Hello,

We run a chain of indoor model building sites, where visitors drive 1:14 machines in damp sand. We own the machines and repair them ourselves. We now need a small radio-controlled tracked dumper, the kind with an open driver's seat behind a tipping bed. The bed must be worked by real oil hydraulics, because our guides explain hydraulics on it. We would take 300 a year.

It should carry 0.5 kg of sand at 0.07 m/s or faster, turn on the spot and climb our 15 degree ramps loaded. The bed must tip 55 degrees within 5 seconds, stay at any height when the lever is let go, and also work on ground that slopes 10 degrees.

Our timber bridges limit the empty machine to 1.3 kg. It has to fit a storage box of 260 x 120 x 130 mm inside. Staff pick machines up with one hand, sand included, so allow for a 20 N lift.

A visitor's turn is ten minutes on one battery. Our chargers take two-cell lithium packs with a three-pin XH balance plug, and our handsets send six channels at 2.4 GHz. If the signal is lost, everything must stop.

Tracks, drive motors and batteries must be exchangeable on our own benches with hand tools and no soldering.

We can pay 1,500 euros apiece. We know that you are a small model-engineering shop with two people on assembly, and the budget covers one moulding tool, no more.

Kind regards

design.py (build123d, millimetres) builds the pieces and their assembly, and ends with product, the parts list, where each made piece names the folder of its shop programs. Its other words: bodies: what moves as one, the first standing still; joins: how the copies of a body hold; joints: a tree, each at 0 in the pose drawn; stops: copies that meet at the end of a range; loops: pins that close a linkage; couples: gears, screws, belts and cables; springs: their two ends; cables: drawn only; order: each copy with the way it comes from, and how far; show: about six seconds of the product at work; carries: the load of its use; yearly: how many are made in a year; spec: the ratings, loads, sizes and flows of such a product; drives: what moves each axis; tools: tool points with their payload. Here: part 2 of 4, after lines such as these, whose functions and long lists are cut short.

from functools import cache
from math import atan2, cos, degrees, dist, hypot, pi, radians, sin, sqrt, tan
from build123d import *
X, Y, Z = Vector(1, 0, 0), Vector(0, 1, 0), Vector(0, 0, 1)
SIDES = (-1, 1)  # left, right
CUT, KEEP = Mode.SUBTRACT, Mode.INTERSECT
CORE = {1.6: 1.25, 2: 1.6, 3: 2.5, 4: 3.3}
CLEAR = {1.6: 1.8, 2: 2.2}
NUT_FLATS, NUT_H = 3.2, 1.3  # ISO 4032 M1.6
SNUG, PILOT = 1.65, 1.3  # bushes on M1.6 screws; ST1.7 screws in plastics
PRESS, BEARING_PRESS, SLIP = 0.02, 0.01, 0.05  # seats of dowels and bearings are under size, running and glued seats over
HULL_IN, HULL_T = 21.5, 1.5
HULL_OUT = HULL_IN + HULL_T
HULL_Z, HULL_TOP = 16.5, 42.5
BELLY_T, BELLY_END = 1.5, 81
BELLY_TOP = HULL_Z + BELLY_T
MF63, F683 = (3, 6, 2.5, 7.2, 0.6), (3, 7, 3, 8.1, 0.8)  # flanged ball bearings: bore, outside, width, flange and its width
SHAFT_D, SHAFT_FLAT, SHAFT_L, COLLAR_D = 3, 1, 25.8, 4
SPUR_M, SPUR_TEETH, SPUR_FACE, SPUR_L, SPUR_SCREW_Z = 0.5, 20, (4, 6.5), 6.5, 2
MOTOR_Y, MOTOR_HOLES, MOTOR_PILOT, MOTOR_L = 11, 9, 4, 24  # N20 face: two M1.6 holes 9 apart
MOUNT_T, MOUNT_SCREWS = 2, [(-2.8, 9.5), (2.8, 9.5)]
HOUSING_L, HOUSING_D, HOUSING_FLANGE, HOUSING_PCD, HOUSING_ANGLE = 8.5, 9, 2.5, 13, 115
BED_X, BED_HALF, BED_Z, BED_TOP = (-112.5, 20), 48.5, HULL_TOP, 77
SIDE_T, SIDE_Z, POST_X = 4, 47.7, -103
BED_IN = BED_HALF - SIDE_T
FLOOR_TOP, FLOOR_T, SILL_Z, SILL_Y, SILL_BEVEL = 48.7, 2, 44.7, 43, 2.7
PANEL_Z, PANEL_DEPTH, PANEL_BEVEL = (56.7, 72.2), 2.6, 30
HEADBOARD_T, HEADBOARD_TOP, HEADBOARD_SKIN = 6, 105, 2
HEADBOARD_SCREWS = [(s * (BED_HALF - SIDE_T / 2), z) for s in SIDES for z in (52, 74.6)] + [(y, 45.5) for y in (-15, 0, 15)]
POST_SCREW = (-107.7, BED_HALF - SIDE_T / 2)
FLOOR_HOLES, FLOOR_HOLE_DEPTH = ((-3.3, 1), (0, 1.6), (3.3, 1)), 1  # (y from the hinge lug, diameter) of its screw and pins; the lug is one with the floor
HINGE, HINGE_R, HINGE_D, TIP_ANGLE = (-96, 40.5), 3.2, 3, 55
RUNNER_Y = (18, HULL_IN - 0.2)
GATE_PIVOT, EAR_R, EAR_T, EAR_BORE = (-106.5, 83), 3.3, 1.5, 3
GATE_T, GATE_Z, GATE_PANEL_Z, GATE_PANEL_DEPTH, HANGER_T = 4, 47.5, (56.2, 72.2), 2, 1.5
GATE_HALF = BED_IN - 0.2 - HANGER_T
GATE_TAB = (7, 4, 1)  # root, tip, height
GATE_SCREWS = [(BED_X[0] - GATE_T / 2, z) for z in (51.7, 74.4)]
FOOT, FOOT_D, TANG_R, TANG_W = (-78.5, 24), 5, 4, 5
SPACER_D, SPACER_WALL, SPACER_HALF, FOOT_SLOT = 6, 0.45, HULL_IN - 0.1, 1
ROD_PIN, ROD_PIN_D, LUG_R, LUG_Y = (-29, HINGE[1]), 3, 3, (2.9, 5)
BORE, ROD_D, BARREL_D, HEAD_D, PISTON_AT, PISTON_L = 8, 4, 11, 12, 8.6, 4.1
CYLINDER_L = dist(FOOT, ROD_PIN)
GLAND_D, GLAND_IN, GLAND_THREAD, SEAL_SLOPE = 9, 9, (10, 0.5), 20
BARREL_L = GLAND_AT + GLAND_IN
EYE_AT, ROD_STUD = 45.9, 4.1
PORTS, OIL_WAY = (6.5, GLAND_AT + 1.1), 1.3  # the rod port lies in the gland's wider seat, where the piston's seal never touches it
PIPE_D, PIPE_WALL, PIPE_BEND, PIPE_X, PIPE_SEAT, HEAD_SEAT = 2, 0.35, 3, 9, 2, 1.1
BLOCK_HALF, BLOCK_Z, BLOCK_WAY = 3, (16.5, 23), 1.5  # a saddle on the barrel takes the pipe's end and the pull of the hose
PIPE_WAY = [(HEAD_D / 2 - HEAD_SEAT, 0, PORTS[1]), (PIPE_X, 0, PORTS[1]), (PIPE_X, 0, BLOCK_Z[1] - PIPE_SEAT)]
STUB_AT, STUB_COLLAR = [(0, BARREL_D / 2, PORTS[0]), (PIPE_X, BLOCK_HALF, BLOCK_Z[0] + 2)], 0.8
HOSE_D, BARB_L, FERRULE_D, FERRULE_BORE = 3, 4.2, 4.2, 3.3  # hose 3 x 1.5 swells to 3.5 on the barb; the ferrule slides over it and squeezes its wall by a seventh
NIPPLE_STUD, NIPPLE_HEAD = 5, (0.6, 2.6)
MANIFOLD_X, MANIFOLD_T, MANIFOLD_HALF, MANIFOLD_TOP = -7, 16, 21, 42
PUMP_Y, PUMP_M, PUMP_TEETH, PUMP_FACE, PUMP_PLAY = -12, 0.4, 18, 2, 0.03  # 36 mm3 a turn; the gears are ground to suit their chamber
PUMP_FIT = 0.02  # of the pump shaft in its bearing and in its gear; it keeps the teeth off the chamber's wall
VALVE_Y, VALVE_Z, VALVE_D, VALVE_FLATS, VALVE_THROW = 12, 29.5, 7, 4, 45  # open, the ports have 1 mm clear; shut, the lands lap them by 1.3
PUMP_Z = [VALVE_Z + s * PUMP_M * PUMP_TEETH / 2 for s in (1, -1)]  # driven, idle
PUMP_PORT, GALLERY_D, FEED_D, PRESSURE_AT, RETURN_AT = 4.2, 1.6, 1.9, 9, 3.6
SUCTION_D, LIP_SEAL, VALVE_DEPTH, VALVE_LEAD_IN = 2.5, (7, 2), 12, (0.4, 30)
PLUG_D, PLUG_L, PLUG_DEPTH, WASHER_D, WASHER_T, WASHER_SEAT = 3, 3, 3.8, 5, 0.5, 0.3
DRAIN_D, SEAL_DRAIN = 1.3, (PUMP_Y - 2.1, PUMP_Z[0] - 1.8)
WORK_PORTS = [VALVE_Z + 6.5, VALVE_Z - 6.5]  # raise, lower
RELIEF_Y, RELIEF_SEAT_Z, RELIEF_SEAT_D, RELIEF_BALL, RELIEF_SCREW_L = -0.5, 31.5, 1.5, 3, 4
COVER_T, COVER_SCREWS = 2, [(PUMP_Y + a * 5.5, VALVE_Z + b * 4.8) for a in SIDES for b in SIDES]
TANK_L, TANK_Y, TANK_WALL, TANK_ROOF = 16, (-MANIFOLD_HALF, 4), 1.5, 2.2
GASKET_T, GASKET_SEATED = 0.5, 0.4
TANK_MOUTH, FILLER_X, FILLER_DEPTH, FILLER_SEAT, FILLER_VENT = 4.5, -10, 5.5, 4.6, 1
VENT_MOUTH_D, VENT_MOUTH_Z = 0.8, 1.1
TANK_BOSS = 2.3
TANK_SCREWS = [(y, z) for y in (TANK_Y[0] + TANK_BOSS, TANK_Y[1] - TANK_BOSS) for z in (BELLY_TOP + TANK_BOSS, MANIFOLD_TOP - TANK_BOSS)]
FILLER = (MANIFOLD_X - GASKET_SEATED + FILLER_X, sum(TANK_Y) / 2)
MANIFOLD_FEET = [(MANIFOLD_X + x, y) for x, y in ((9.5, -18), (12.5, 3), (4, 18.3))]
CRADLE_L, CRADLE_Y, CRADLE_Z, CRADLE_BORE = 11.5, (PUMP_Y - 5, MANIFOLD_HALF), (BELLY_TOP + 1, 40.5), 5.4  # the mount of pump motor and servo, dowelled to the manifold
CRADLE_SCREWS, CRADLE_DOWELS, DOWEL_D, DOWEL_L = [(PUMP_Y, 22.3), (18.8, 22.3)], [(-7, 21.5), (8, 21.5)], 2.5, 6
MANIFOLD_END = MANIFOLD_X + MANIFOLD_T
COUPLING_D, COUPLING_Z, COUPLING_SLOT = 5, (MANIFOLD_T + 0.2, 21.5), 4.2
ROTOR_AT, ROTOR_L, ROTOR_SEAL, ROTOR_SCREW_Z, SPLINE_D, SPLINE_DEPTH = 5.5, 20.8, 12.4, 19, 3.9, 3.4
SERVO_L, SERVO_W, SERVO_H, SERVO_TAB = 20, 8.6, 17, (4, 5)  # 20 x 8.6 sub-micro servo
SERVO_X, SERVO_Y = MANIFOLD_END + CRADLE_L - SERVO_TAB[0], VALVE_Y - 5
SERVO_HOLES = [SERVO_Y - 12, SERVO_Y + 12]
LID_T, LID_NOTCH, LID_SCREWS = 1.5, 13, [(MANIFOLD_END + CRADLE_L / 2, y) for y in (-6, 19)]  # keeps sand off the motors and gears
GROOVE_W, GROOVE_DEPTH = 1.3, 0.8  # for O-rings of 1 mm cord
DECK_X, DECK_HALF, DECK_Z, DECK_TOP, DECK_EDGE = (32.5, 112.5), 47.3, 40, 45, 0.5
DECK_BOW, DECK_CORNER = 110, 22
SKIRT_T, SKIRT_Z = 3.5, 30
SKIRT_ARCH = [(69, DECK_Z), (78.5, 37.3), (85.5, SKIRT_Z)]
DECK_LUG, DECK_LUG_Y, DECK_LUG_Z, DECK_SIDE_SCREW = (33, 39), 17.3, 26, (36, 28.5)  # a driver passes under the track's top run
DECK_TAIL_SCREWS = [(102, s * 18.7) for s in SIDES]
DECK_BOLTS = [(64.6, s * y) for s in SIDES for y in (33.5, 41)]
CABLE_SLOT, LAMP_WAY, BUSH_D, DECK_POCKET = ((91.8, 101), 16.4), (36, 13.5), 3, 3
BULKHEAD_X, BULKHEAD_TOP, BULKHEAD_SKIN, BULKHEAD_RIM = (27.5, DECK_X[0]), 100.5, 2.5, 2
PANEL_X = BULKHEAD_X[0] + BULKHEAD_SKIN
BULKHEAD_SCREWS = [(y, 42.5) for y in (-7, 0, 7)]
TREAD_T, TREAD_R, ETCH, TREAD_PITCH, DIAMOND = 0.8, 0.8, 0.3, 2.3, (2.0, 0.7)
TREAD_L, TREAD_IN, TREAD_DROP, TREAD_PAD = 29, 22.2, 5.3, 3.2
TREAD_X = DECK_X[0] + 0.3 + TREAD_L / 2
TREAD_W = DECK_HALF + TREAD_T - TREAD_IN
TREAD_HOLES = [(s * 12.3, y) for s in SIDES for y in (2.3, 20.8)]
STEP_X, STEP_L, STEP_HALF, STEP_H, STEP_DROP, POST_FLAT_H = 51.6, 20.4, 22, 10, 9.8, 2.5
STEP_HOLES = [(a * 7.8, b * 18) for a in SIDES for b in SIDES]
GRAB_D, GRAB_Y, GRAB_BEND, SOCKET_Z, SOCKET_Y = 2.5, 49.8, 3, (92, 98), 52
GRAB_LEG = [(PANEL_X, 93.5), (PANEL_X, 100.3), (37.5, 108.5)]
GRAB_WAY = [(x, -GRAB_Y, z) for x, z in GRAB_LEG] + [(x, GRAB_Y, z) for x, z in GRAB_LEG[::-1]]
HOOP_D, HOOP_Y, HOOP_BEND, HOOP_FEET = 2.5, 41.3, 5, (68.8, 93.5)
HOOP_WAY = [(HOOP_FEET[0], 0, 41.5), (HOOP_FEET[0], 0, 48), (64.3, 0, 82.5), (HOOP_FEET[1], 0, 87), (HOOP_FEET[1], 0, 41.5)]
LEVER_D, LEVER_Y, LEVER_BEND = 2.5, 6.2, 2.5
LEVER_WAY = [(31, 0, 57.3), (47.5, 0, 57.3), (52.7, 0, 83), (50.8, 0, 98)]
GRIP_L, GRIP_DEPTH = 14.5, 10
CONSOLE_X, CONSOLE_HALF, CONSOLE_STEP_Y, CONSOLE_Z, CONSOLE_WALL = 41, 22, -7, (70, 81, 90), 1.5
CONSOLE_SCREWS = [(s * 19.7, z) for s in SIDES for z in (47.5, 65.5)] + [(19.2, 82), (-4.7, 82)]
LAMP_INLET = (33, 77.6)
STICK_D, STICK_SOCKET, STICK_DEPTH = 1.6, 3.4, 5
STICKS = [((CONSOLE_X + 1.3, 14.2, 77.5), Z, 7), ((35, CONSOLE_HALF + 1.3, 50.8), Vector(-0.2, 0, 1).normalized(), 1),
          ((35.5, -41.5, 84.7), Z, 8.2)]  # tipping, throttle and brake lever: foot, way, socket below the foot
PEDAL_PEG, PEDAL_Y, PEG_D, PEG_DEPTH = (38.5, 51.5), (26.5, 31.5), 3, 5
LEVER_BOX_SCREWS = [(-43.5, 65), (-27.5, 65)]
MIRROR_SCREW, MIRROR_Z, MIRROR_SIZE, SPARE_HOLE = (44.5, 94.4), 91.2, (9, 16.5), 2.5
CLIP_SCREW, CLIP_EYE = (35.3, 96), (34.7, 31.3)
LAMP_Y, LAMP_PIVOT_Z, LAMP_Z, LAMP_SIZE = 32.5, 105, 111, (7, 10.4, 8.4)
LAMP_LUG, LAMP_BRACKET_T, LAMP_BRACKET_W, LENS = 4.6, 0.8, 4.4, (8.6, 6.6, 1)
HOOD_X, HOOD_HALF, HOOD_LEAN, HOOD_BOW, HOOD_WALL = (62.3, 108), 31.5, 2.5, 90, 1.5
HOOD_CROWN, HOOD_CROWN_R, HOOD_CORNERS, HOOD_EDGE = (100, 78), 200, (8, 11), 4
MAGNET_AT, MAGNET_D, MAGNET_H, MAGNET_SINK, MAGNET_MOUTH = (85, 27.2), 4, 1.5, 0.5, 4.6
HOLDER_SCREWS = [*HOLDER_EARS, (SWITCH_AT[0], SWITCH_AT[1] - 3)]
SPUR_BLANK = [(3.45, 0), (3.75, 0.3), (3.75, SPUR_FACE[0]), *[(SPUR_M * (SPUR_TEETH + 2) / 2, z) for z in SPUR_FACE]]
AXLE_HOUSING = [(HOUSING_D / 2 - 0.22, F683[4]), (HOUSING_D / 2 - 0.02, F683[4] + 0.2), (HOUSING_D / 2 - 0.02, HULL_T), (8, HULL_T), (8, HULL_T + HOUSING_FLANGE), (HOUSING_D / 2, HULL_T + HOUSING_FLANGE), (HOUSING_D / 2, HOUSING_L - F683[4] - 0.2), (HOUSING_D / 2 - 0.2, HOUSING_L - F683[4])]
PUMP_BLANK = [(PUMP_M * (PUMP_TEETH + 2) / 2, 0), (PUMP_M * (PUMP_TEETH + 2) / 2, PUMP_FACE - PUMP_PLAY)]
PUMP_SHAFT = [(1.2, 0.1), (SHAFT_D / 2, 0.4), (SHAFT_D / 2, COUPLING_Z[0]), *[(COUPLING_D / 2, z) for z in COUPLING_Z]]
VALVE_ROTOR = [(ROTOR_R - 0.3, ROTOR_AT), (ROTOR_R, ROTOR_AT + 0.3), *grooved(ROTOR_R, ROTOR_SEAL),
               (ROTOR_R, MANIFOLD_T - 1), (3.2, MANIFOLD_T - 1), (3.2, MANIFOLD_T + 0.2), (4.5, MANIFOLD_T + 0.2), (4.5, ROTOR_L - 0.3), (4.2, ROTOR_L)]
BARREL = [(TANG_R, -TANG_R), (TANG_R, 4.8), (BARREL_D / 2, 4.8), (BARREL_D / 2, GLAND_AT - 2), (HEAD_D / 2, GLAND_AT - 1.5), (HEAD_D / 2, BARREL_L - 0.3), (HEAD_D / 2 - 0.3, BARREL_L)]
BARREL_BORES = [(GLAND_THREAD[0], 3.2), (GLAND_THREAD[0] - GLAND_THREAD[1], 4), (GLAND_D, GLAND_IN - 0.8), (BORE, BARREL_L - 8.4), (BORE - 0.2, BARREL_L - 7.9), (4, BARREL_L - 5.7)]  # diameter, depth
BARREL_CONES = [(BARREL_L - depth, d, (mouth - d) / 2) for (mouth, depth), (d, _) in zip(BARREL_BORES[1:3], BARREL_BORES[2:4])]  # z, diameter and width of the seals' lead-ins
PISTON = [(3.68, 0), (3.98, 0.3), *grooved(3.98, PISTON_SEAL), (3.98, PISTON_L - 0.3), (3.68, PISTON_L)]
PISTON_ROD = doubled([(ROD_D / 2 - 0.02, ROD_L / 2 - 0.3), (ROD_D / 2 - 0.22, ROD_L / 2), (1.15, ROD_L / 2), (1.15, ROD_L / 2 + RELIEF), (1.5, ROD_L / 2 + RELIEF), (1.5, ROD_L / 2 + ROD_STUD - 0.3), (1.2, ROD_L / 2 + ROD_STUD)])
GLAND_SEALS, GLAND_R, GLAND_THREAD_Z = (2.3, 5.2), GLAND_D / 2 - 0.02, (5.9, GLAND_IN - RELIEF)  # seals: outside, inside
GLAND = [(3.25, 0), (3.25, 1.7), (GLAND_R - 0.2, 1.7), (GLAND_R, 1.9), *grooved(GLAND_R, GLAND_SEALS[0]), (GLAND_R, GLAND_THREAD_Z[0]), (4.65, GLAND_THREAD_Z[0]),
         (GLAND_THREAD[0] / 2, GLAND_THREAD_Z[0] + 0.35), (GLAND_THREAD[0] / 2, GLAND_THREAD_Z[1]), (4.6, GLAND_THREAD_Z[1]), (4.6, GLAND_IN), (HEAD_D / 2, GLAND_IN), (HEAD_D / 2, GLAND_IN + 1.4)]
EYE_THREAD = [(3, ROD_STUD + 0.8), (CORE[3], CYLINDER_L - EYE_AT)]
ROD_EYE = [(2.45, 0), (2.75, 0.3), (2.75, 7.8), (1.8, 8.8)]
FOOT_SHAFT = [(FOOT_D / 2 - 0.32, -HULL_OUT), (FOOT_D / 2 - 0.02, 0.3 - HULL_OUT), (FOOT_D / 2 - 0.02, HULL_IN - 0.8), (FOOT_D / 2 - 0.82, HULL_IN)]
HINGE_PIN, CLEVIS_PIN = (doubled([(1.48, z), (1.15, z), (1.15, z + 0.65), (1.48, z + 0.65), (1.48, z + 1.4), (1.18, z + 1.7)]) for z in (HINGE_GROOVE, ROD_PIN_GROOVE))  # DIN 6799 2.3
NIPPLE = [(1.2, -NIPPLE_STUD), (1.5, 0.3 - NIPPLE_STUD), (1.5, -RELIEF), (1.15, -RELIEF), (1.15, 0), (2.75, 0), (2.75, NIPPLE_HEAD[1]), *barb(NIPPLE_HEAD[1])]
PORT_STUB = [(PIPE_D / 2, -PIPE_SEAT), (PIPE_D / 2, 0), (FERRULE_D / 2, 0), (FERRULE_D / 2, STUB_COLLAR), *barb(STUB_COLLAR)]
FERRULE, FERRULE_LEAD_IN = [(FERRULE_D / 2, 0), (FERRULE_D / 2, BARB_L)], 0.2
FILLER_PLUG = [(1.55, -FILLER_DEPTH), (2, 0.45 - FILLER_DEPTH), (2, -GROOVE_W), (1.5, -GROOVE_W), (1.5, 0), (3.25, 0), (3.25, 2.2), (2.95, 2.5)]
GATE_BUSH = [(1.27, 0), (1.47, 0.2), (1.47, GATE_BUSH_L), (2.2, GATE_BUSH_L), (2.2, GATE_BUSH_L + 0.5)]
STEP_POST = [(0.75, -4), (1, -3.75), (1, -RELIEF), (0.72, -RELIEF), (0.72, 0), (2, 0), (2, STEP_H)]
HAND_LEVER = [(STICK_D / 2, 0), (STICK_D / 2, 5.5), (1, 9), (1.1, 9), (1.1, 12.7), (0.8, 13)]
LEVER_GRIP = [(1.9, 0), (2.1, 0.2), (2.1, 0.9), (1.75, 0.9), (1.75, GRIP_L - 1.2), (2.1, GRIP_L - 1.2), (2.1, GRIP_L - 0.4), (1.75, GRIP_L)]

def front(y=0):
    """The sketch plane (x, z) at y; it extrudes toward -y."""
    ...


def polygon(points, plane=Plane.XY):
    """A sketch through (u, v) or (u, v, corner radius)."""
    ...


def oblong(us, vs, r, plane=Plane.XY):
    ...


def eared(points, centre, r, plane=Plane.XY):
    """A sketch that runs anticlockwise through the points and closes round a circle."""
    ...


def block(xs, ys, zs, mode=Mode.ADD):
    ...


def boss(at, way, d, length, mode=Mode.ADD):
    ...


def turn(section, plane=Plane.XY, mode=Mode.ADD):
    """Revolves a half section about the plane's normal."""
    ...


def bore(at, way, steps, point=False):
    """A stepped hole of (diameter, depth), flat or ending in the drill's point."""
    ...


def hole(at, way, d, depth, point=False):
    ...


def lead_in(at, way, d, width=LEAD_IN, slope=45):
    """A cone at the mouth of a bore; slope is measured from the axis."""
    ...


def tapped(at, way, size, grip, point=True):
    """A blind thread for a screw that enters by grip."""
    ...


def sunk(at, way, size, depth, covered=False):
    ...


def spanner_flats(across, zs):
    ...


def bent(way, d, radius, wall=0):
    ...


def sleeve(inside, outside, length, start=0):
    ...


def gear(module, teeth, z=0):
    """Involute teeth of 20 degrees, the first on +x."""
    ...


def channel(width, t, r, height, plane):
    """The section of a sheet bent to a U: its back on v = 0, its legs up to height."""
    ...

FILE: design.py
def make_spur_gear():
    with BuildPart() as wheel:
        turn(SPUR_BLANK[:3])
        extrude(gear(SPUR_M, SPUR_TEETH, SPUR_FACE[0]), SPUR_FACE[1] - SPUR_FACE[0], dir=Z)
        hole((0, 0, 0), Z, SHAFT_D, SPUR_L)
        hole((0, 0, SPUR_SCREW_Z), X, 2, SPUR_BLANK[1][0])
    return wheel.part


def make_axle_housing():
    with BuildPart() as housing:
        turn(AXLE_HOUSING)
        hole((0, 0, 0), Z, F683[1] - BEARING_PRESS, HOUSING_L)
        for s, (_, z) in zip(SIDES, (AXLE_HOUSING[0], AXLE_HOUSING[-1])):
            lead_in((0, 0, z), -s * Z, F683[1] - BEARING_PRESS)
            hole((s * HOUSING_PCD / 2, 0, HULL_T), Z, 1.6, HOUSING_FLANGE)
    return housing.part


def make_motor_bracket():
    reach = HULL_IN - MOTOR_Y
    with BuildPart() as bracket:
        block((-5, 5), (0, MOUNT_T), (-6.3, 12.5))
        block((-5, 5), (0, reach), (7, 12.5))
        hole((0, 0, 0), Y, MOTOR_PILOT + SLIP, MOUNT_T)
        for s in SIDES:
            sunk((0, MOUNT_T, s * MOTOR_HOLES / 2), -Y, 1.6, MOUNT_T)
        for x, z in MOUNT_SCREWS:
            tapped((x, reach, z), -Y, 1.6, 5 - HULL_T)
    return bracket.part


def make_gearmotor():
    with BuildPart() as motor:
        boss((0, 0, -9), -Z, 12, MOTOR_L - 9)
        block((-6, 6), (-5, 5), (-MOTOR_L, 0), KEEP)
        block((-6, 6), (-5, 5), (-9, 0))
        boss((0, 0, 0), Z, MOTOR_PILOT, 0.7)
        block((-1.5, 1.5), (-1, 1), (-MOTOR_L - 1, -MOTOR_L))
        hole((0, 0, 0.7), -Z, SHAFT_D + SLIP, 5.7)
        for s in SIDES:
            hole((s * MOTOR_HOLES / 2, 0, 0), -Z, 1.6, 2.8)
    return motor.part


def make_gearmotor_shaft():
    with BuildPart() as shaft:
        boss((0, 0, -4.95), Z, SHAFT_D, 14.95)
        block((SHAFT_FLAT, SHAFT_D), (-SHAFT_D, SHAFT_D), (2, 10), CUT)
    return shaft.part


# ---------------------------------------------------------------- bed
def make_bed_floor():
    (x0, x1), under = BED_X, FLOOR_TOP - FLOOR_T
    with BuildPart() as floor:
        block(BED_X, (-BED_HALF, BED_HALF), (BED_Z, SIDE_Z))
        block(BED_X, (-BED_IN, BED_IN), (SIDE_Z, FLOOR_TOP))
        plane, ends = Plane.XY.offset(BED_Z), (x0 + 4, x1 - 8)  # pockets between runners and sills
        extrude(oblong(ends, (-RUNNER_Y[0], RUNNER_Y[0]), 3.5, plane), under - BED_Z, dir=Z, mode=CUT)
        for s in SIDES:
            pad = HULL_OUT + 0.5
            bay = [(ends[0], RUNNER_Y[1], 3.5), (-89, RUNNER_Y[1], 3.5), (-85, pad), (x1, pad), (x1, SILL_Y), (ends[0], SILL_Y, 3.5)]
            extrude(polygon([(x, s * y, *r) for x, y, *r in bay], plane), under - BED_Z, dir=Z, mode=CUT)
            sill = [(SILL_Y, BED_Z), (BED_HALF, BED_Z), (BED_HALF, SILL_Z + SILL_BEVEL), (BED_HALF - SILL_BEVEL, SILL_Z), (SILL_Y, SILL_Z)]
            extrude(polygon([(s * y, z) for y, z in sill], Plane.YZ.offset(POST_X)), x1 - POST_X, dir=X, mode=CUT)
            for (x, z), ys, d in ((HINGE, RUNNER_Y, HINGE_D + SLIP), (ROD_PIN, LUG_Y, ROD_PIN_D + SLIP)):
                block((x - LUG_R, x + LUG_R), (s * ys[0], s * ys[1]), (z, under))
                boss((x, s * ys[0], z), s * Y, 2 * LUG_R, ys[1] - ys[0])
                hole((x, s * ys[0], z), s * Y, d, ys[1] - ys[0])
            sunk((POST_SCREW[0], s * POST_SCREW[1], BED_Z), Z, 1.6, SIDE_Z - BED_Z)
            for y, d in FLOOR_HOLES:
                hole((HINGE[0], s * sum(RUNNER_Y) / 2 + y, FLOOR_TOP), -Z, d, FLOOR_HOLE_DEPTH, True)
        for y, z in HEADBOARD_SCREWS[4:]:
            tapped((x1, y, z), -X, 1.6, 4)
    return floor.part


def bed_panel(depth):
    """The outline of the side's recess at a depth under its outer face."""
    inset, full = (tan(radians(PANEL_BEVEL)) * d for d in (depth, PANEL_DEPTH))
    r, (z0, z1), end = 0.8 + full - inset, PANEL_Z, BED_X[1] + 5
    return [(POST_X + inset, z0 + inset, r), (end, z0 + inset), (end, z1 - inset), (POST_X + inset, z1 - inset, r)]


@cache
def make_bed_side_right():
    with BuildPart() as side:
        block(BED_X, (0, SIDE_T), (SIDE_Z, BED_TOP))
        extrude(eared([(BED_X[0], BED_TOP), (POST_X + 1, BED_TOP)], GATE_PIVOT, EAR_R, front()), EAR_T, dir=Y)
        loft([polygon(bed_panel(d), front(SIDE_T - d)).face() for d in (0, PANEL_DEPTH)], ruled=True, mode=CUT)
        hole((GATE_PIVOT[0], 0, GATE_PIVOT[1]), Y, EAR_BORE, EAR_T)
        tapped((POST_SCREW[0], SIDE_T / 2, SIDE_Z), Z, 1.6, 10 - SIDE_Z + BED_Z)
        for _, z in HEADBOARD_SCREWS[:2]:
            tapped((BED_X[1], SIDE_T / 2, z), -X, 1.6, 4)
    return side.part


def make_bed_side_left():
    with BuildPart() as side:
        add(mirror(make_bed_side_right(), Plane.XZ, mode=Mode.PRIVATE))
    return side.part


def make_headboard():
    with BuildPart() as board:
        extrude(oblong((-BED_HALF, BED_HALF), (BED_Z, HEADBOARD_TOP), 0.5, Plane.YZ), HEADBOARD_T)
        extrude(oblong((-BED_IN + 1, BED_IN - 1), (FLOOR_TOP, HEADBOARD_TOP - 4), 3.5, Plane.YZ.offset(HEADBOARD_SKIN)), HEADBOARD_T, mode=CUT)
        for y, z in HEADBOARD_SCREWS:
            sunk((HEADBOARD_T, y, z), -X, 1.6, HEADBOARD_T)
    return board.part


def gate_section():
    """The gate's outer side, from the top down."""
    x, bevel, (z0, z1) = BED_X[0] - GATE_T, GATE_PANEL_DEPTH * tan(radians(PANEL_BEVEL)), GATE_PANEL_Z
    return [(x, BED_TOP), (x, z1), (x + GATE_PANEL_DEPTH, z1 - bevel), (x + GATE_PANEL_DEPTH, z0 + bevel), (x, z0), (x, GATE_Z)]


def make_gate():
    """It has no latch: steel makes it heavy enough to stay shut against a level load of sand."""
    root, tip, height = GATE_TAB
    with BuildPart() as gate:
        extrude(polygon([*gate_section(), (BED_X[0], GATE_Z), (BED_X[0], BED_TOP)], front()), GATE_HALF, both=True)
        extrude(polygon([(-root / 2, GATE_Z), (-tip / 2, GATE_Z - height), (tip / 2, GATE_Z - height), (root / 2, GATE_Z)], Plane.YZ.offset(BED_X[0])), GATE_T, dir=-X)
        for s in SIDES:
            for x, z in GATE_SCREWS:
                tapped((x, s * GATE_HALF, z), -s * Y, 1.6, 5 - HANGER_T)
    return gate.part


def hanger_outline(plane=Plane.XY):
    return eared([*gate_section(), (BED_X[0] - 0.1, GATE_Z), (BED_X[0] - 0.1, BED_TOP - 2)], GATE_PIVOT, EAR_R, plane)


def gate_hanger(side):
    with BuildPart() as hanger:
        extrude(hanger_outline(front()), HANGER_T / 2, both=True)
        hole((GATE_PIVOT[0], -HANGER_T / 2, GATE_PIVOT[1]), Y, CLEAR[1.6], HANGER_T)
        for x, z in GATE_SCREWS:
            sunk((x, side * HANGER_T / 2, z), -side * Y, 1.6, HANGER_T)
    return hanger.part


def make_gate_hanger_left():
    return gate_hanger(-1)


def make_gate_hanger_right():
    return gate_hanger(1)


def make_gate_bush():
    with BuildPart() as bush:
        turn(GATE_BUSH)
        hole((0, 0, 0), Z, SNUG, GATE_BUSH[-1][1])
    return bush.part


def make_hinge_pin():
    with BuildPart() as pin:
        turn(HINGE_PIN)
    return pin.part


# ---------------------------------------------------------------- lift cylinder
def make_cylinder_barrel():
    with BuildPart() as barrel:
        boss((0, -TANG_W / 2, 0), Y, 2 * TANG_R, TANG_W)
        block((-TANG_R, TANG_R), (-TANG_W / 2, TANG_W / 2), (0, BARREL[1][1]))
        block((-HEAD_D, HEAD_D), (-HEAD_D, HEAD_D), (BARREL[1][1], BARREL_L))
        turn([(TANG_R, -TANG_R - 1), *BARREL[1:]], mode=KEEP)
        bore((0, 0, BARREL_L), -Z, BARREL_BORES)
        for z, d, width in BARREL_CONES:
            lead_in((0, 0, z), -Z, d, width, SEAL_SLOPE)
        hole((0, -TANG_W / 2, 0), Y, SPACER_D + SLIP, TANG_W)
        bore(STUB_AT[0], -Y, [(PIPE_D + SLIP, PIPE_SEAT + 0.1), (OIL_WAY, BARREL_D / 2)])
        bore((HEAD_D / 2, 0, PORTS[1]), -X, [(PIPE_D + SLIP, HEAD_SEAT), (OIL_WAY, HEAD_D / 2)])
    return barrel.part


def make_piston():
    with BuildPart() as piston:
        turn(PISTON)
        hole((0, 0, 0), Z, 3, PISTON_L)
    return piston.part


def make_piston_rod():
    with BuildPart() as rod:
        turn(PISTON_ROD)
    return rod.part


GLAND_FLATS, NIPPLE_FLATS, FILLER_FLATS, POST_FLATS, GLAND_GROOVE = 10, 4.5, 5.5, 3.2, ROD_D + 2 * GROOVE_DEPTH - 0.04


def make_gland():
    with BuildPart() as gland:
        turn(GLAND)
        hole((0, 0, 0), Z, ROD_D, GLAND[-1][1])
        hole((0, 0, GLAND_SEALS[1]), Z, GLAND_GROOVE, GROOVE_W)
        spanner_flats(GLAND_FLATS, (GLAND_IN, GLAND[-1][1]))
    return gland.part


def make_rod_eye():
    with BuildPart() as eye:
        turn(ROD_EYE)
        bore((0, 0, 0), Z, EYE_THREAD)
        hole((0, -3, CYLINDER_L - EYE_AT), Y, ROD_PIN_D + SLIP, 6)
    return eye.part


def make_foot_shaft():
    """It goes in through the left hull side, which carries its end, and is screwed to the right one."""
    with BuildPart() as shaft:
        turn(FOOT_SHAFT)
        tapped((0, 0, HULL_IN), -Z, 2, 4.5)
        block((-FOOT_D, FOOT_D), (-FOOT_SLOT / 2, FOOT_SLOT / 2), (-HULL_OUT, FOOT_SLOT - HULL_OUT), CUT)  # a driver holds it here
    return shaft.part


def make_foot_spacer():
    return sleeve(SPACER_D - 2 * SPACER_WALL, SPACER_D, 2 * SPACER_HALF, -SPACER_HALF)


def make_rod_pin():
    with BuildPart() as pin:
        turn(CLEVIS_PIN)
    return pin.part

def make_cylinder_pipe():
    return bent(PIPE_WAY, PIPE_D, PIPE_BEND, PIPE_WALL)


def make_pipe_block():
    z0, z1 = BLOCK_Z
    with BuildPart() as saddle:
        block((0, PIPE_X + 2), (-BLOCK_HALF, BLOCK_HALF), BLOCK_Z)
        hole((0, 0, z0), Z, BARREL_D + SLIP, z1 - z0)
        bore((PIPE_X, 0, z1), -Z, [(PIPE_D + SLIP, PIPE_SEAT), (BLOCK_WAY, z1 - STUB_AT[1][2] + 0.8)], True)
        bore(STUB_AT[1], -Y, [(PIPE_D + SLIP, PIPE_SEAT), (OIL_WAY, BLOCK_HALF)])
    return saddle.part


def make_port_stub():
    with BuildPart() as stub:
        turn(PORT_STUB)
        hole((0, 0, -PIPE_SEAT), Z, OIL_WAY, PIPE_SEAT + PORT_STUB[-1][1])
    return stub.part


def make_nipple():
    with BuildPart() as nipple:
        turn(NIPPLE)
        hole((0, 0, -NIPPLE_STUD), Z, OIL_WAY, NIPPLE_STUD + NIPPLE[-1][1])
        spanner_flats(NIPPLE_FLATS, NIPPLE_HEAD)
    return nipple.part


def make_ferrule():
    with BuildPart() as ferrule:
        turn(FERRULE)
        hole((0, 0, 0), Z, FERRULE_BORE, BARB_L)
        lead_in((0, 0, 0), Z, FERRULE_BORE, FERRULE_LEAD_IN)
    return ferrule.part


# ---------------------------------------------------------------- power unit
def make_manifold():
    """Pump chamber, relief valve and four-way valve in one block; x = 0 is the tank's face."""
    reach = MANIFOLD_HALF
    with BuildPart() as body:
        block((0, MANIFOLD_T), (-reach, reach), (BELLY_TOP, MANIFOLD_TOP))
        with BuildSketch(Plane.YZ):
            with Locations(*[(PUMP_Y, z) for z in PUMP_Z]):
                Circle(PUMP_BLANK[0][0] + 0.04)
            with Locations((PUMP_Y, VALVE_Z)):
                SlotCenterToCenter(2 * PUMP_PORT, 2.6)
        extrude(amount=PUMP_FACE, mode=CUT)
        bore((MANIFOLD_T, PUMP_Y, PUMP_Z[0]), -X, [LIP_SEAL, (LIP_SEAL[0] - 1, LIP_SEAL[1] + 0.6), (SHAFT_D + PUMP_FIT, MANIFOLD_T)])  # lip seal and shaft
        lead_in((MANIFOLD_T, PUMP_Y, PUMP_Z[0]), -X, LIP_SEAL[0])
        hole((0, *SEAL_DRAIN), X, DRAIN_D, MANIFOLD_T - LIP_SEAL[1] + 0.5)  # drains the seal's back to the suction side
        bore((0, PUMP_Y, PUMP_Z[1]), X, [(SHAFT_D - PRESS, 8.05), (SHAFT_D - 0.2, 8.6)], True)
        bore((MANIFOLD_T, VALVE_Y, VALVE_Z), -X, [(VALVE_D, VALVE_DEPTH), (VALVE_D - 0.2, VALVE_DEPTH + 0.6)], True)  # its blind end is the return chamber
        lead_in((MANIFOLD_T, VALVE_Y, VALVE_Z), -X, VALVE_D, *VALVE_LEAD_IN)
        for x, y in ((PRESSURE_AT, PUMP_Y + PUMP_PORT), (RETURN_AT, RELIEF_Y)):  # pressure and return galleries, plugged
            hole((0, y, VALVE_Z), X, FEED_D, x + 1, True)
            bore((x, reach, VALVE_Z), -Y, [(PLUG_D, PLUG_DEPTH), (CORE[PLUG_D], reach - y)], True)
        bore((PRESSURE_AT, VALVE_Y, MANIFOLD_TOP), -Z, [(PLUG_D, PLUG_DEPTH), (CORE[PLUG_D], PLUG_DEPTH + 0.9), (GALLERY_D, MANIFOLD_TOP - WORK_PORTS[1] + 1.2)], True)
        for z in WORK_PORTS:
            bore((0, VALVE_Y, z), X, [(WASHER_D + 2 * SLIP, WASHER_SEAT), (3, NIPPLE_STUD + 0.6), (CORE[3], NIPPLE_STUD + 1.5), (FEED_D, PRESSURE_AT + 1)], True)
        bore((PRESSURE_AT, RELIEF_Y, MANIFOLD_TOP), -Z, [(4, RELIEF_SCREW_L + 1.1), (CORE[4], MANIFOLD_TOP - RELIEF_SEAT_Z), (RELIEF_SEAT_D, MANIFOLD_TOP - VALVE_Z)])
        hole((0, RELIEF_Y, RELIEF_SEAT_Z + 2), X, GALLERY_D, PRESSURE_AT)
        for y, z in COVER_SCREWS:
            tapped((0, y, z), X, 1.6, 5 - COVER_T)
        for y, z in TANK_SCREWS:
            tapped((0, y, z), X, 2, 20 - TANK_L - GASKET_SEATED)
        for y, z in CRADLE_SCREWS:
            tapped((MANIFOLD_T, y, z), -X, 2, 16 - CRADLE_L)
        for y, z in CRADLE_DOWELS:
            bore((MANIFOLD_T, y, z), -X, [(DOWEL_D - PRESS, DOWEL_L / 2 + SLIP), (DOWEL_D - 0.2, DOWEL_L / 2 + 0.6)], True)
        for x, y in MANIFOLD_FEET:
            tapped((x - MANIFOLD_X, y, BELLY_TOP), Z, 2, 5 - BELLY_T)
    return body.part


def pump_gear():
    extrude(gear(PUMP_M, PUMP_TEETH), PUMP_BLANK[1][1], dir=Z)


def d_bore():
    with BuildSketch() as sketch:
        Circle((SHAFT_D + PUMP_FIT) / 2)
        split(bisect_by=Plane.YZ.offset(SHAFT_FLAT + PUMP_FIT / 2), keep=Keep.BOTTOM)
    return sketch.sketch


def make_pump_drive_gear():
    with BuildPart() as wheel:
        pump_gear()
        extrude(d_bore(), PUMP_FACE, mode=CUT)
    return wheel.part


def make_pump_idle_gear():
    with BuildPart() as wheel:
        pump_gear()
        hole((0, 0, 0), Z, SHAFT_D + SLIP, PUMP_FACE)
    return wheel.part


def make_pump_cover():
    with BuildPart() as cover:
        extrude(oblong((PUMP_Y - 7.2, PUMP_Y + 7.2), (VALVE_Z - 9, VALVE_Z + 9), 5.5, Plane.YZ), COVER_T)
        hole((0, PUMP_Y - PUMP_PORT, VALVE_Z), X, SUCTION_D, COVER_T)  # suction
        for y, z in COVER_SCREWS:
            hole((0, y, z), X, CLEAR[1.6], COVER_T)
    return cover.part


def tank_sketches():
    """The tank's outline, and its room between the four screw bosses."""
    (y0, y1), z0, z1, b = TANK_Y, BELLY_TOP, MANIFOLD_TOP, 2 * TANK_BOSS
    room = [(y0 + b + 1, z0 + TANK_WALL), (y1 - b - 1, z0 + TANK_WALL), (y1 - TANK_WALL, z0 + b + 1), (y1 - TANK_WALL, z1 - b - 1),
            (y1 - b - 0.3, z1 - TANK_ROOF), (y0 + b + 0.3, z1 - TANK_ROOF), (y0 + TANK_WALL, z1 - b - 1), (y0 + TANK_WALL, z0 + b + 1)]
    return oblong(TANK_Y, (z0, z1), 1.5, Plane.YZ), polygon([(y, z, 3.2) for y, z in room], Plane.YZ)


def make_tank():
    outside, room = tank_sketches()
    with BuildPart() as tank:
        extrude(outside, TANK_L, dir=-X)
        extrude(room, TANK_MOUTH, dir=-X, mode=CUT)
        extrude(oblong((TANK_Y[0] + TANK_WALL, TANK_Y[1] - TANK_WALL), (BELLY_TOP + 2 * TANK_BOSS, MANIFOLD_TOP - FILLER_DEPTH), 3.2, Plane.YZ), TANK_L - TANK_WALL, dir=-X, mode=CUT)
        for y, z in TANK_SCREWS:
            hole((0, y, z), -X, CLEAR[2], TANK_L)
        bore((FILLER_X, FILLER[1], MANIFOLD_TOP), -Z, [(FILLER_SEAT, GROOVE_W), (4, FILLER_DEPTH)])
    return tank.part


def make_tank_gasket():
    outside, room = tank_sketches()
    with BuildPart() as gasket:
        extrude(outside, GASKET_T, dir=-X)
        extrude(room, GASKET_T, dir=-X, mode=CUT)
        for y, z in TANK_SCREWS:
            hole((0, y, z), -X, CLEAR[2], GASKET_T)
    return gasket.part


def make_filler_plug():
    with BuildPart() as plug:
        turn(FILLER_PLUG)
        hole((0, 0, -FILLER_DEPTH), Z, FILLER_VENT, FILLER_DEPTH + VENT_MOUTH_Z + 0.5, True)
        hole((0, 0, VENT_MOUTH_Z), X, VENT_MOUTH_D, FILLER_FLATS)  # the vent opens sideways, away from falling sand
        spanner_flats(FILLER_FLATS, (0, FILLER_PLUG[-1][1]))
    return plug.part


PUMP_FLAT, COUPLING_X = PUMP_FACE + 0.3, (-SHAFT_D / 2 - SLIP, SHAFT_FLAT + SLIP)


def make_pump_shaft():
    """The motor's D shaft floats in its slot."""
    with BuildPart() as shaft:
        turn(PUMP_SHAFT)
        block((SHAFT_FLAT, SHAFT_D), (-SHAFT_D, SHAFT_D), (0, PUMP_FLAT), CUT)
        block(COUPLING_X, (-COUPLING_D, COUPLING_D), (COUPLING_Z[1] - COUPLING_SLOT, COUPLING_Z[1]), CUT)
    return shaft.part


ROTOR_FLATS = [(-1, (PRESSURE_AT - 1.5, PRESSURE_AT + 1.5)), (1, (ROTOR_AT - 0.5, PRESSURE_AT + 1.5))]  # pressure, return


def make_valve_rotor():
    with BuildPart() as rotor:
        turn(VALVE_ROTOR)
        for s, zs in ROTOR_FLATS:
            block((s * VALVE_FLATS / 2, s * VALVE_D), (-VALVE_D, VALVE_D), zs, CUT)
        hole((0, 0, ROTOR_L), -Z, SPLINE_D, SPLINE_DEPTH)
        hole((0, 0, ROTOR_SCREW_Z), Y, 2, 5)
    return rotor.part


def make_servo_mount():
    (y0, y1), (z0, z1), floor = CRADLE_Y, CRADLE_Z, VALVE_Z - SERVO_W / 2 - 1.2
    left, right = (SERVO_Y + s * (SERVO_L / 2 + 0.3) for s in SIDES)
    with BuildPart() as mount:
        extrude(polygon([(y0, z0), (y1, z0), (y1, z1), (right, z1), (right, floor, 2.1), (left, floor, 2.1), (left, z1), (y0, z1)], Plane.YZ), CRADLE_L, dir=X)
        bore((0, PUMP_Y, PUMP_Z[0]), X, [(CRADLE_BORE, CRADLE_L - 1.5), (MOTOR_PILOT + SLIP, CRADLE_L)])
        lead_in((0, PUMP_Y, PUMP_Z[0]), X, CRADLE_BORE)
        for s in SIDES:
            sunk((0, PUMP_Y, PUMP_Z[0] + s * MOTOR_HOLES / 2), X, 1.6, CRADLE_L, covered=True)
        for d, places in ((CLEAR[2], CRADLE_SCREWS), (DOWEL_D + SLIP, CRADLE_DOWELS)):
            for y, z in places:
                hole((0, y, z), X, d, CRADLE_L)
        for y in SERVO_HOLES:
            tapped((CRADLE_L, y, VALVE_Z), -X, 1.6, 3)
        for x, y in LID_SCREWS:
            tapped((x - MANIFOLD_END, y, z1), -Z, 1.6, 4 - LID_T)
    return mount.part


def make_servo():
    ys, zs = (SERVO_Y - SERVO_L / 2, SERVO_Y + SERVO_L / 2), (VALVE_Z - SERVO_W / 2, VALVE_Z + SERVO_W / 2)
    with BuildPart() as servo:
        block((0, SERVO_H), ys, zs)
        block(SERVO_TAB, (ys[0] - 3.8, ys[1] + 3.8), zs)
        boss((0, VALVE_Y, VALVE_Z), -X, 8.2, 2.5)
        hole((-2.5, VALVE_Y, VALVE_Z), X, SPLINE_D + SLIP, 4)
        for y in SERVO_HOLES:
            hole((SERVO_TAB[0], y, VALVE_Z), X, 2, 1)  # the servo centres on the rotor before its screws are tightened
    return servo.part


def make_servo_spline():
    with BuildPart() as spline:
        boss((0, 0, -5.7), Z, SPLINE_D, 7.15)
    return spline.part


# ---------------------------------------------------------------- deck
def bowed(x0, x1, half, bow, corners, plane=Plane.XY):
    """A plan with a bowed rear; corners: the radii at the front and at the rear."""
    rear = x1 - bow + sqrt(bow * bow - half * half)
    with BuildSketch(plane) as sketch:
        with BuildLine():
            Polyline((rear, half), (x0, half), (x0, -half), (rear, -half))
            ThreePointArc((rear, -half), (x1, 0), (rear, half))
        make_face()
        fillet(sketch.vertices().group_by(Axis.X)[-1], corners[1])
        if corners[0]:
            fillet(sketch.vertices().group_by(Axis.X)[0], corners[0])
    return sketch.sketch


TREAD_BOLTS = [(TREAD_X + x, s * (TREAD_IN + y)) for s in SIDES for x, y in TREAD_HOLES]
STEP_BOLTS = [(STEP_X + x, y) for x, y in STEP_HOLES]


def make_deck():
    (x0, x1), (arch_x, arch_z), thick = DECK_X, SKIRT_ARCH[-1], DECK_TOP - DECK_Z
    with BuildPart() as deck:
        extrude(bowed(x0, x1, DECK_HALF, DECK_BOW, (0, DECK_CORNER), Plane.XY.offset(SKIRT_Z)), DECK_TOP - SKIRT_Z, dir=Z)
        chamfer([e for e in deck.edges().group_by(Axis.Z)[-1] if e.center().X > x0 + 1], DECK_EDGE)
        extrude(bowed(x0, x1 - SKIRT_T, DECK_HALF - SKIRT_T, DECK_BOW - SKIRT_T, (0, DECK_CORNER - SKIRT_T), Plane.XY.offset(SKIRT_Z)), DECK_Z - SKIRT_Z, dir=Z, mode=CUT)
        with BuildSketch(front()):
            with BuildLine():
                ThreePointArc(*SKIRT_ARCH)
                Polyline((arch_x, arch_z), (x0, arch_z), (x0, DECK_Z), SKIRT_ARCH[0])
            make_face()
        extrude(amount=DECK_HALF, both=True, mode=CUT)
        under = Plane.XY.offset(DECK_Z)  # pockets and lugs
        extrude(oblong((41, 90), (-15.5, 15.5), 3.5, under), DECK_POCKET, dir=Z, mode=CUT)
        extrude(oblong(CABLE_SLOT[0], (-CABLE_SLOT[1], CABLE_SLOT[1]), 3.2, under), thick, dir=Z, mode=CUT)
        hole((*LAMP_WAY, DECK_Z), Z, BUSH_D, thick)
        for s in SIDES:
            extrude(oblong((39, 68), (s * 26.5, s * 38), 3.5, under), DECK_POCKET, dir=Z, mode=CUT)
            block(DECK_LUG, (s * DECK_LUG_Y, s * HULL_IN), (DECK_LUG_Z, DECK_Z))
            hole((DECK_SIDE_SCREW[0], s * HULL_IN, DECK_SIDE_SCREW[1]), -s * Y, 2, HULL_IN - DECK_LUG_Y)
            bore((MAGNET_AT[0], s * MAGNET_AT[1], DECK_TOP), -Z, [(MAGNET_MOUTH, MAGNET_SINK + 0.2), (MAGNET_D + SLIP, MAGNET_H + MAGNET_SINK)])
            for x in HOOP_FEET:
                hole((x, s * HOOP_Y, DECK_TOP), -Z, HOOP_D + 2 * SLIP, DECK_TOP - HOOP_WAY[0][2])
        for d, places in ((1.6, TREAD_BOLTS + DECK_BOLTS), (2, STEP_BOLTS + HOLDER_SCREWS)):
            for x, y in places:
                hole((x, y, DECK_TOP), -Z, d, thick)
        for x, y in DECK_TAIL_SCREWS:
            sunk((x, y, DECK_TOP), -Z, 2, thick)
        for y, z in BULKHEAD_SCREWS:
            tapped((x0, y, z), X, 2, 5)
    return deck.part


def make_bulkhead():
    (x0, x1), inner, top = BULKHEAD_X, BED_HALF - BULKHEAD_RIM, BULKHEAD_TOP - BULKHEAD_RIM
    half = [(11, 39.8), (12, HULL_TOP, 1.6), (BED_HALF, HULL_TOP), (BED_HALF, SOCKET_Z[0], 1.1), (SOCKET_Y, SOCKET_Z[0], 0.6), (SOCKET_Y, SOCKET_Z[1], 0.6), (BED_HALF - 0.5, SOCKET_Z[1], 1.1), (BED_HALF - 0.5, BULKHEAD_TOP, 0.6)]
    pocket = [(-inner, DECK_TOP, 1.6), (inner, DECK_TOP, 1.6), (inner, top, 1.6), (38, top, 1.6), (38, 93.5, 1), (29, 93.5, 1), (29, top, 1.6), (-inner, top, 1.6)]
    with BuildPart() as wall:
        extrude(polygon(half + [(-y, *z) for y, *z in half[::-1]], Plane.YZ.offset(x0)), x1 - x0, dir=X)
        extrude(polygon(pocket, Plane.YZ.offset(PANEL_X)), x1 - PANEL_X, dir=X, mode=CUT)
        for size, places in ((2, BULKHEAD_SCREWS), (1.6, [*CONSOLE_SCREWS, *LEVER_BOX_SCREWS, MIRROR_SCREW])):
            for y, z in places:
                sunk((x0, y, z), X, size, x1 - x0 if size == 2 else BULKHEAD_SKIN)
        hole((x0, -MIRROR_SCREW[0], MIRROR_SCREW[1]), X, SPARE_HOLE, BULKHEAD_SKIN)  # the mirror's other place
        hole((x0, *CLIP_SCREW), X, 1.6, x1 - x0)
        tapped((PANEL_X, LAMP_Y, BULKHEAD_TOP), -Z, 1.6, 4 - LAMP_BRACKET_T)
        for s in SIDES:
            hole((PANEL_X, s * GRAB_Y, BULKHEAD_TOP), -Z, GRAB_D + 2 * SLIP, BULKHEAD_TOP - GRAB_LEG[0][1])
    return wall.part


def diamonds(us, vs, holes=()):
    """The corners of each raised diamond in a field, turned left and right by turns."""
    counts = [int((b - a - 0.4) / TREAD_PITCH) for a, b in (us, vs)]
    found = []
    for i in range(counts[0]):
        for j in range(counts[1]):
            u, v = (sum(span) / 2 + (k - (n - 1) / 2) * TREAD_PITCH for span, k, n in ((us, i, counts[0]), (vs, j, counts[1])))
            if all(dist((u, v), h) > TREAD_PAD / 2 + 1.1 for h in holes):
                angle = pi / 4 + (i + j) % 2 * pi / 2
                found.append([(u + DIAMOND[k % 2] / 2 * cos(angle + k * pi / 2), v + DIAMOND[k % 2] / 2 * sin(angle + k * pi / 2)) for k in range(4)])
    return found


def etch(plane, us, vs, holes=()):
    """Sinks the ground of a field, and leaves its diamonds and screw pads standing."""
    islands = [Wire.make_polygon(d) for d in diamonds(us, vs, holes)] + [Wire.make_circle(TREAD_PAD / 2, Plane((*h, 0))) for h in holes]
    ground = Face(Wire.make_polygon([(us[0], vs[0]), (us[1], vs[0]), (us[1], vs[1]), (us[0], vs[1])]), islands)
    extrude(plane * ground, ETCH, dir=-plane.z_dir, mode=CUT)


TREAD_KNEE = TREAD_R + TREAD_T


def make_tread_plate():
    us = (-TREAD_L / 2, TREAD_L / 2)
    section = [(0, 0), (TREAD_W - TREAD_T, 0, TREAD_R), (TREAD_W - TREAD_T, -TREAD_DROP), (TREAD_W, -TREAD_DROP), (TREAD_W, TREAD_T, TREAD_KNEE), (0, TREAD_T)]
    with BuildPart() as plate:
        extrude(polygon(section, Plane.YZ), TREAD_L / 2, both=True)
        etch(Plane.XY.offset(TREAD_T), us, (0, TREAD_W - TREAD_KNEE), TREAD_HOLES)
        etch(Plane((0, TREAD_W, -TREAD_R), X, Y), us, (0, TREAD_DROP - TREAD_R))
        for x, y in TREAD_HOLES:
            hole((x, y, 0), Z, CLEAR[1.6], TREAD_T)
    return plate.part


def make_step():
    us, flat = (-STEP_L / 2, STEP_L / 2), STEP_HALF - TREAD_KNEE
    with BuildPart() as step:
        extrude(channel(2 * STEP_HALF, TREAD_T, TREAD_R, STEP_DROP + TREAD_T, Plane((0, 0, TREAD_T), Y, -X)), STEP_L / 2, both=True)
        etch(Plane.XY.offset(TREAD_T), us, (-flat, flat), STEP_HOLES)
        for s in SIDES:
            etch(Plane((0, s * STEP_HALF, -TREAD_R), s * X, s * Y), us, (0, STEP_DROP - TREAD_R))
        for x, y in STEP_HOLES:
            hole((x, y, 0), Z, CLEAR[1.6], TREAD_T)
    return step.part


def make_step_post():
    with BuildPart() as post:
        turn(STEP_POST)
        tapped((0, 0, STEP_H), -Z, 1.6, 4 - TREAD_T)
        spanner_flats(POST_FLATS, (STEP_H - POST_FLAT_H, STEP_H))
    return post.part


# ---------------------------------------------------------------- rails, controls and trim
def make_grab_rail():
    return bent(GRAB_WAY, GRAB_D, GRAB_BEND)


def make_hoop_rail():
    return bent(HOOP_WAY, HOOP_D, HOOP_BEND)


def make_lever():
    return bent(LEVER_WAY, LEVER_D, LEVER_BEND)


def make_lever_grip():
    with BuildPart() as grip:
        turn(LEVER_GRIP)
        hole((0, 0, 0), Z, LEVER_D + SLIP, GRIP_DEPTH)
    return grip.part


def make_hand_lever():
    with BuildPart() as lever:
        turn(HAND_LEVER)
    return lever.part


def stick_socket(foot, way, below):
    boss(Vector(foot) - below * way, way, STICK_SOCKET, below + STICK_DEPTH)
    hole(foot, way, STICK_D + 2 * SLIP, STICK_DEPTH)


def make_console():
    low, knee, top = CONSOLE_Z
    w, ridge = CONSOLE_WALL, PANEL_X + 3
    slope = Vector(ridge - CONSOLE_X, 0, top - knee).normalized()
    panel = Plane(((ridge + CONSOLE_X) / 2, 0, (top + knee) / 2), Y, Y.cross(slope))
    with BuildPart() as console:
        extrude(polygon([(PANEL_X, DECK_TOP), (CONSOLE_X, DECK_TOP), (CONSOLE_X, knee, 1.5), (ridge, top, 1.5), (PANEL_X, top)], front(CONSOLE_HALF)), CONSOLE_HALF - CONSOLE_STEP_Y, dir=-Y)
        extrude(polygon([(PANEL_X, DECK_TOP), (CONSOLE_X, DECK_TOP), (CONSOLE_X, low, 2), (PANEL_X, low)], front(CONSOLE_STEP_Y)), CONSOLE_HALF + CONSOLE_STEP_Y, dir=-Y)
        extrude(polygon([(PANEL_X, DECK_TOP), (CONSOLE_X - w, DECK_TOP), (CONSOLE_X - w, knee - 0.6), (ridge - 0.7, top - w), (PANEL_X, top - w)], front(CONSOLE_HALF - w)), CONSOLE_HALF - CONSOLE_STEP_Y - 2 * w, dir=-Y, mode=CUT)
        block((PANEL_X, CONSOLE_X - w), (w - CONSOLE_HALF, 0), (DECK_TOP, low - w), CUT)
        for y, z in CONSOLE_SCREWS:
            boss((PANEL_X, y, z), X, 4.2, CONSOLE_X - PANEL_X - 0.5)
            hole((PANEL_X, y, z), X, PILOT, 4.5)
        for s in SIDES:
            boss((PANEL_X, s * LEVER_Y, LEVER_WAY[0][2]), X, 5.5, CONSOLE_X - PANEL_X - 0.5)
            block((PANEL_X, CONSOLE_X - 0.5), (s * LEVER_Y - w / 2, s * LEVER_Y + w / 2), (DECK_TOP, low - 1))  # a rib stays each socket
            hole((CONSOLE_X, s * LEVER_Y, LEVER_WAY[0][2]), -X, LEVER_D + 2 * SLIP, CONSOLE_X - LEVER_WAY[0][0])
        for u, v, d, h in ((-2, 0, 6, 0.6), (4.5, 2, 2.2, 0.9), (4.5, -2, 2.2, 0.9), (9, 0, 3.2, 0.6), (18, 0, 3, 0.8)):  # gauge, lamps and buttons
            boss(panel.from_local_coords((u, v, -0.2)), panel.z_dir, d, h + 0.2)
        hole(panel.from_local_coords((-2, 0, 0.6)), -panel.z_dir, 4.6, 0.4)
        for stick in STICKS[:2]:
            stick_socket(*stick)
        boss((34.5, CONSOLE_HALF - 0.5, 83), Y, 2, 1.3)
        hole((LAMP_INLET[0], CONSOLE_HALF, LAMP_INLET[1]), -Y, 2, w)
        boss((PEDAL_PEG[0], CONSOLE_HALF - 1, PEDAL_PEG[1]), -Y, 4.8, PEG_DEPTH + 0.2)
        hole((PEDAL_PEG[0], CONSOLE_HALF, PEDAL_PEG[1]), -Y, PEG_D + 2 * SLIP, PEG_DEPTH)
    return console.part


def make_pedal():
    with BuildPart() as pedal:
        extrude(polygon([(45, 46.2), (39.2, 53.6, 6), (33.3, 57.6, 0.4), (32.6, 56.4, 0.4), (37.6, 52.6, 5), (42, 46.2)], front(PEDAL_Y[0])), PEDAL_Y[1] - PEDAL_Y[0], dir=Y)
        boss((PEDAL_PEG[0], PEDAL_Y[1], PEDAL_PEG[1]), -Y, PEG_D, PEDAL_Y[1] - CONSOLE_HALF + PEG_DEPTH)
    return pedal.part


def make_lever_box():
    ys, lid = (-46, -25), 72
    with BuildPart() as box:
        extrude(polygon([(PANEL_X, 55), (38, 55, 4), (38, lid), (PANEL_X, lid)], front(ys[1])), ys[1] - ys[0], dir=-Y)
        block((PANEL_X, 38.5), (ys[0] - 0.3, ys[1] + 0.3), (lid, 77))
        block((PANEL_X, 36.5), (ys[0] + 5, ys[1] - 5), (58, 75.5), CUT)
        (x, y, z), *_ = STICKS[2]
        block((PANEL_X, x), (y - 2.2, y + 2.2), (76, z + STICK_DEPTH))  # a buttress
        stick_socket(*STICKS[2])
        for y, z in LEVER_BOX_SCREWS:
            hole((PANEL_X, y, z), X, PILOT, 4.5)
    return box.part


def make_mirror():
    y, z = MIRROR_SCREW
    with BuildPart() as head:
        for x, inset, mode in ((35, 0, Mode.ADD), (37.1, 0.8, CUT)):
            with BuildSketch(Plane.YZ.offset(x)):
                with Locations((y + 0.7, MIRROR_Z)):
                    SlotOverall(MIRROR_SIZE[1] - 2 * inset, MIRROR_SIZE[0] - 2 * inset, rotation=90)
            extrude(amount=2.5, mode=mode)
        fillet(head.edges().group_by(Axis.X)[0], 1)
        boss((PANEL_X, y, z), X, 3.8, 5.5)
        block((PANEL_X, 35.5), (y - 1.9, BED_HALF - BULKHEAD_RIM - SLIP), (z - 7, z))  # a foot along the bulkhead's rim keys it
        hole((PANEL_X, y, z), X, PILOT, 4.5)
    return head.part


def make_cable_clip():
    (y, z), x = CLIP_SCREW, BULKHEAD_X[1]
    with BuildPart() as clip:
        extrude(oblong((CLIP_EYE[1] - 1.5, y + 2.2), (z - 2.2, z + 2.2), 1, Plane.YZ.offset(x)), 1.2, dir=X)
        extrude(oblong((x, CLIP_EYE[0] + 1.8), (CLIP_EYE[1] - 1.9, CLIP_EYE[1] + 1.9), 0.8, Plane.XY.offset(z + 1)), 4.5, dir=Z)
        hole((*CLIP_EYE, z + 1), Z, 1.8, 4.5)
        hole((x, y, z), X, CLEAR[1.6], 1.2)
    return clip.part


def lamp_cheek(plane=Plane.XY):
    knee, half = 2 * LAMP_BRACKET_T, LAMP_BRACKET_W / 2
    return eared([(-half, knee), (half, knee)], (0, LAMP_PIVOT_Z - BULKHEAD_TOP), 1.75, plane)


def make_lamp_bracket():
    t, width = LAMP_BRACKET_T, LAMP_LUG + 2 * LAMP_BRACKET_T
    with BuildPart() as bracket:
        extrude(channel(width, t, t, 3 * t, Plane.YZ), LAMP_BRACKET_W / 2, both=True)
        block((-width, width), (-width, width), (2 * t, 3 * t), CUT)
        for s in SIDES:
            extrude(lamp_cheek(front(s * LAMP_LUG / 2)), t, dir=s * Y)
        hole((0, 0, 0), Z, CLEAR[1.6], t)
        hole((0, -width / 2, LAMP_PIVOT_Z - BULKHEAD_TOP), Y, CLEAR[1.6], width)
    return bracket.part

def make_lamp_housing():
    pivot, face = LAMP_PIVOT_Z - LAMP_Z, -LAMP_SIZE[0] / 2
    with BuildPart() as lamp:
        Box(*LAMP_SIZE)
        fillet(lamp.edges().filter_by(Axis.X) + lamp.edges().group_by(Axis.X)[-1], 1.4)
        block((-2.3, 1.3), (-LAMP_LUG / 2, LAMP_LUG / 2), (pivot, -3))
        boss((-0.5, -LAMP_LUG / 2, pivot), Y, 3.6, LAMP_LUG)
        trap = -LAMP_LUG / 2 - LAMP_BRACKET_T - 0.1  # a pocket keeps the nut from turning
        block((-3.3, 2.3), (trap - NUT_H, trap), (pivot - 2.5, -2.5))
        with BuildSketch(front(trap)):
            with Locations((-0.5, pivot)):
                RegularPolygon(NUT_FLATS / 2 + SLIP, 6, major_radius=False)
        extrude(amount=NUT_H, mode=CUT)
        hole((-0.5, -LAMP_LUG / 2, pivot), Y, CLEAR[1.6], LAMP_LUG)
        extrude(oblong((-LENS[0] / 2 - 0.1, LENS[0] / 2 + 0.1), (-LENS[1] / 2 - 0.1, LENS[1] / 2 + 0.1), 0.9, Plane.YZ.offset(face)), LENS[2], dir=X, mode=CUT)
        block((face, 1), (-3.6, 3.6), (-2.7, 2.7), CUT)
        block((1, 2.6), (-2.1, 0), (-LAMP_SIZE[2], 1), CUT)  # cable way
        block((1.4, 4), (-2.1, 0), (-LAMP_SIZE[2], -2), CUT)
    return lamp.part


def make_lens():
    with BuildPart() as lens:
        extrude(oblong((-LENS[0] / 2, LENS[0] / 2), (-LENS[1] / 2, LENS[1] / 2), 0.8), LENS[2])
    return lens.part


def hood_body(wall):
    """The hood's outside, or its room at a wall's thickness inside."""
    (x0, x1), (crown_x, crown_z), half = HOOD_X, HOOD_CROWN, HOOD_HALF - wall
    with BuildPart() as body:
        extrude(bowed(x0 - 5, x1 - wall, half, HOOD_BOW - wall, (0, HOOD_CORNERS[1] - wall), Plane.XY.offset(DECK_TOP)), 40, dir=Z)
        lean = Vector(HOOD_LEAN, 0, crown_z - DECK_TOP).normalized()
        split(bisect_by=Plane((x0 + wall, 0, DECK_TOP), Y, Y.cross(lean)))
        fillet(body.edges().filter_by(Axis((0, 0, 0), lean)), HOOD_CORNERS[0] - wall)
        with Locations((crown_x, 0, crown_z - HOOD_CROWN_R)):
            Sphere(HOOD_CROWN_R - wall, rotation=(0, 90, 0), mode=KEEP)
        fillet(body.faces().filter_by(GeomType.SPHERE).edges(), HOOD_EDGE - wall)
    return body.part
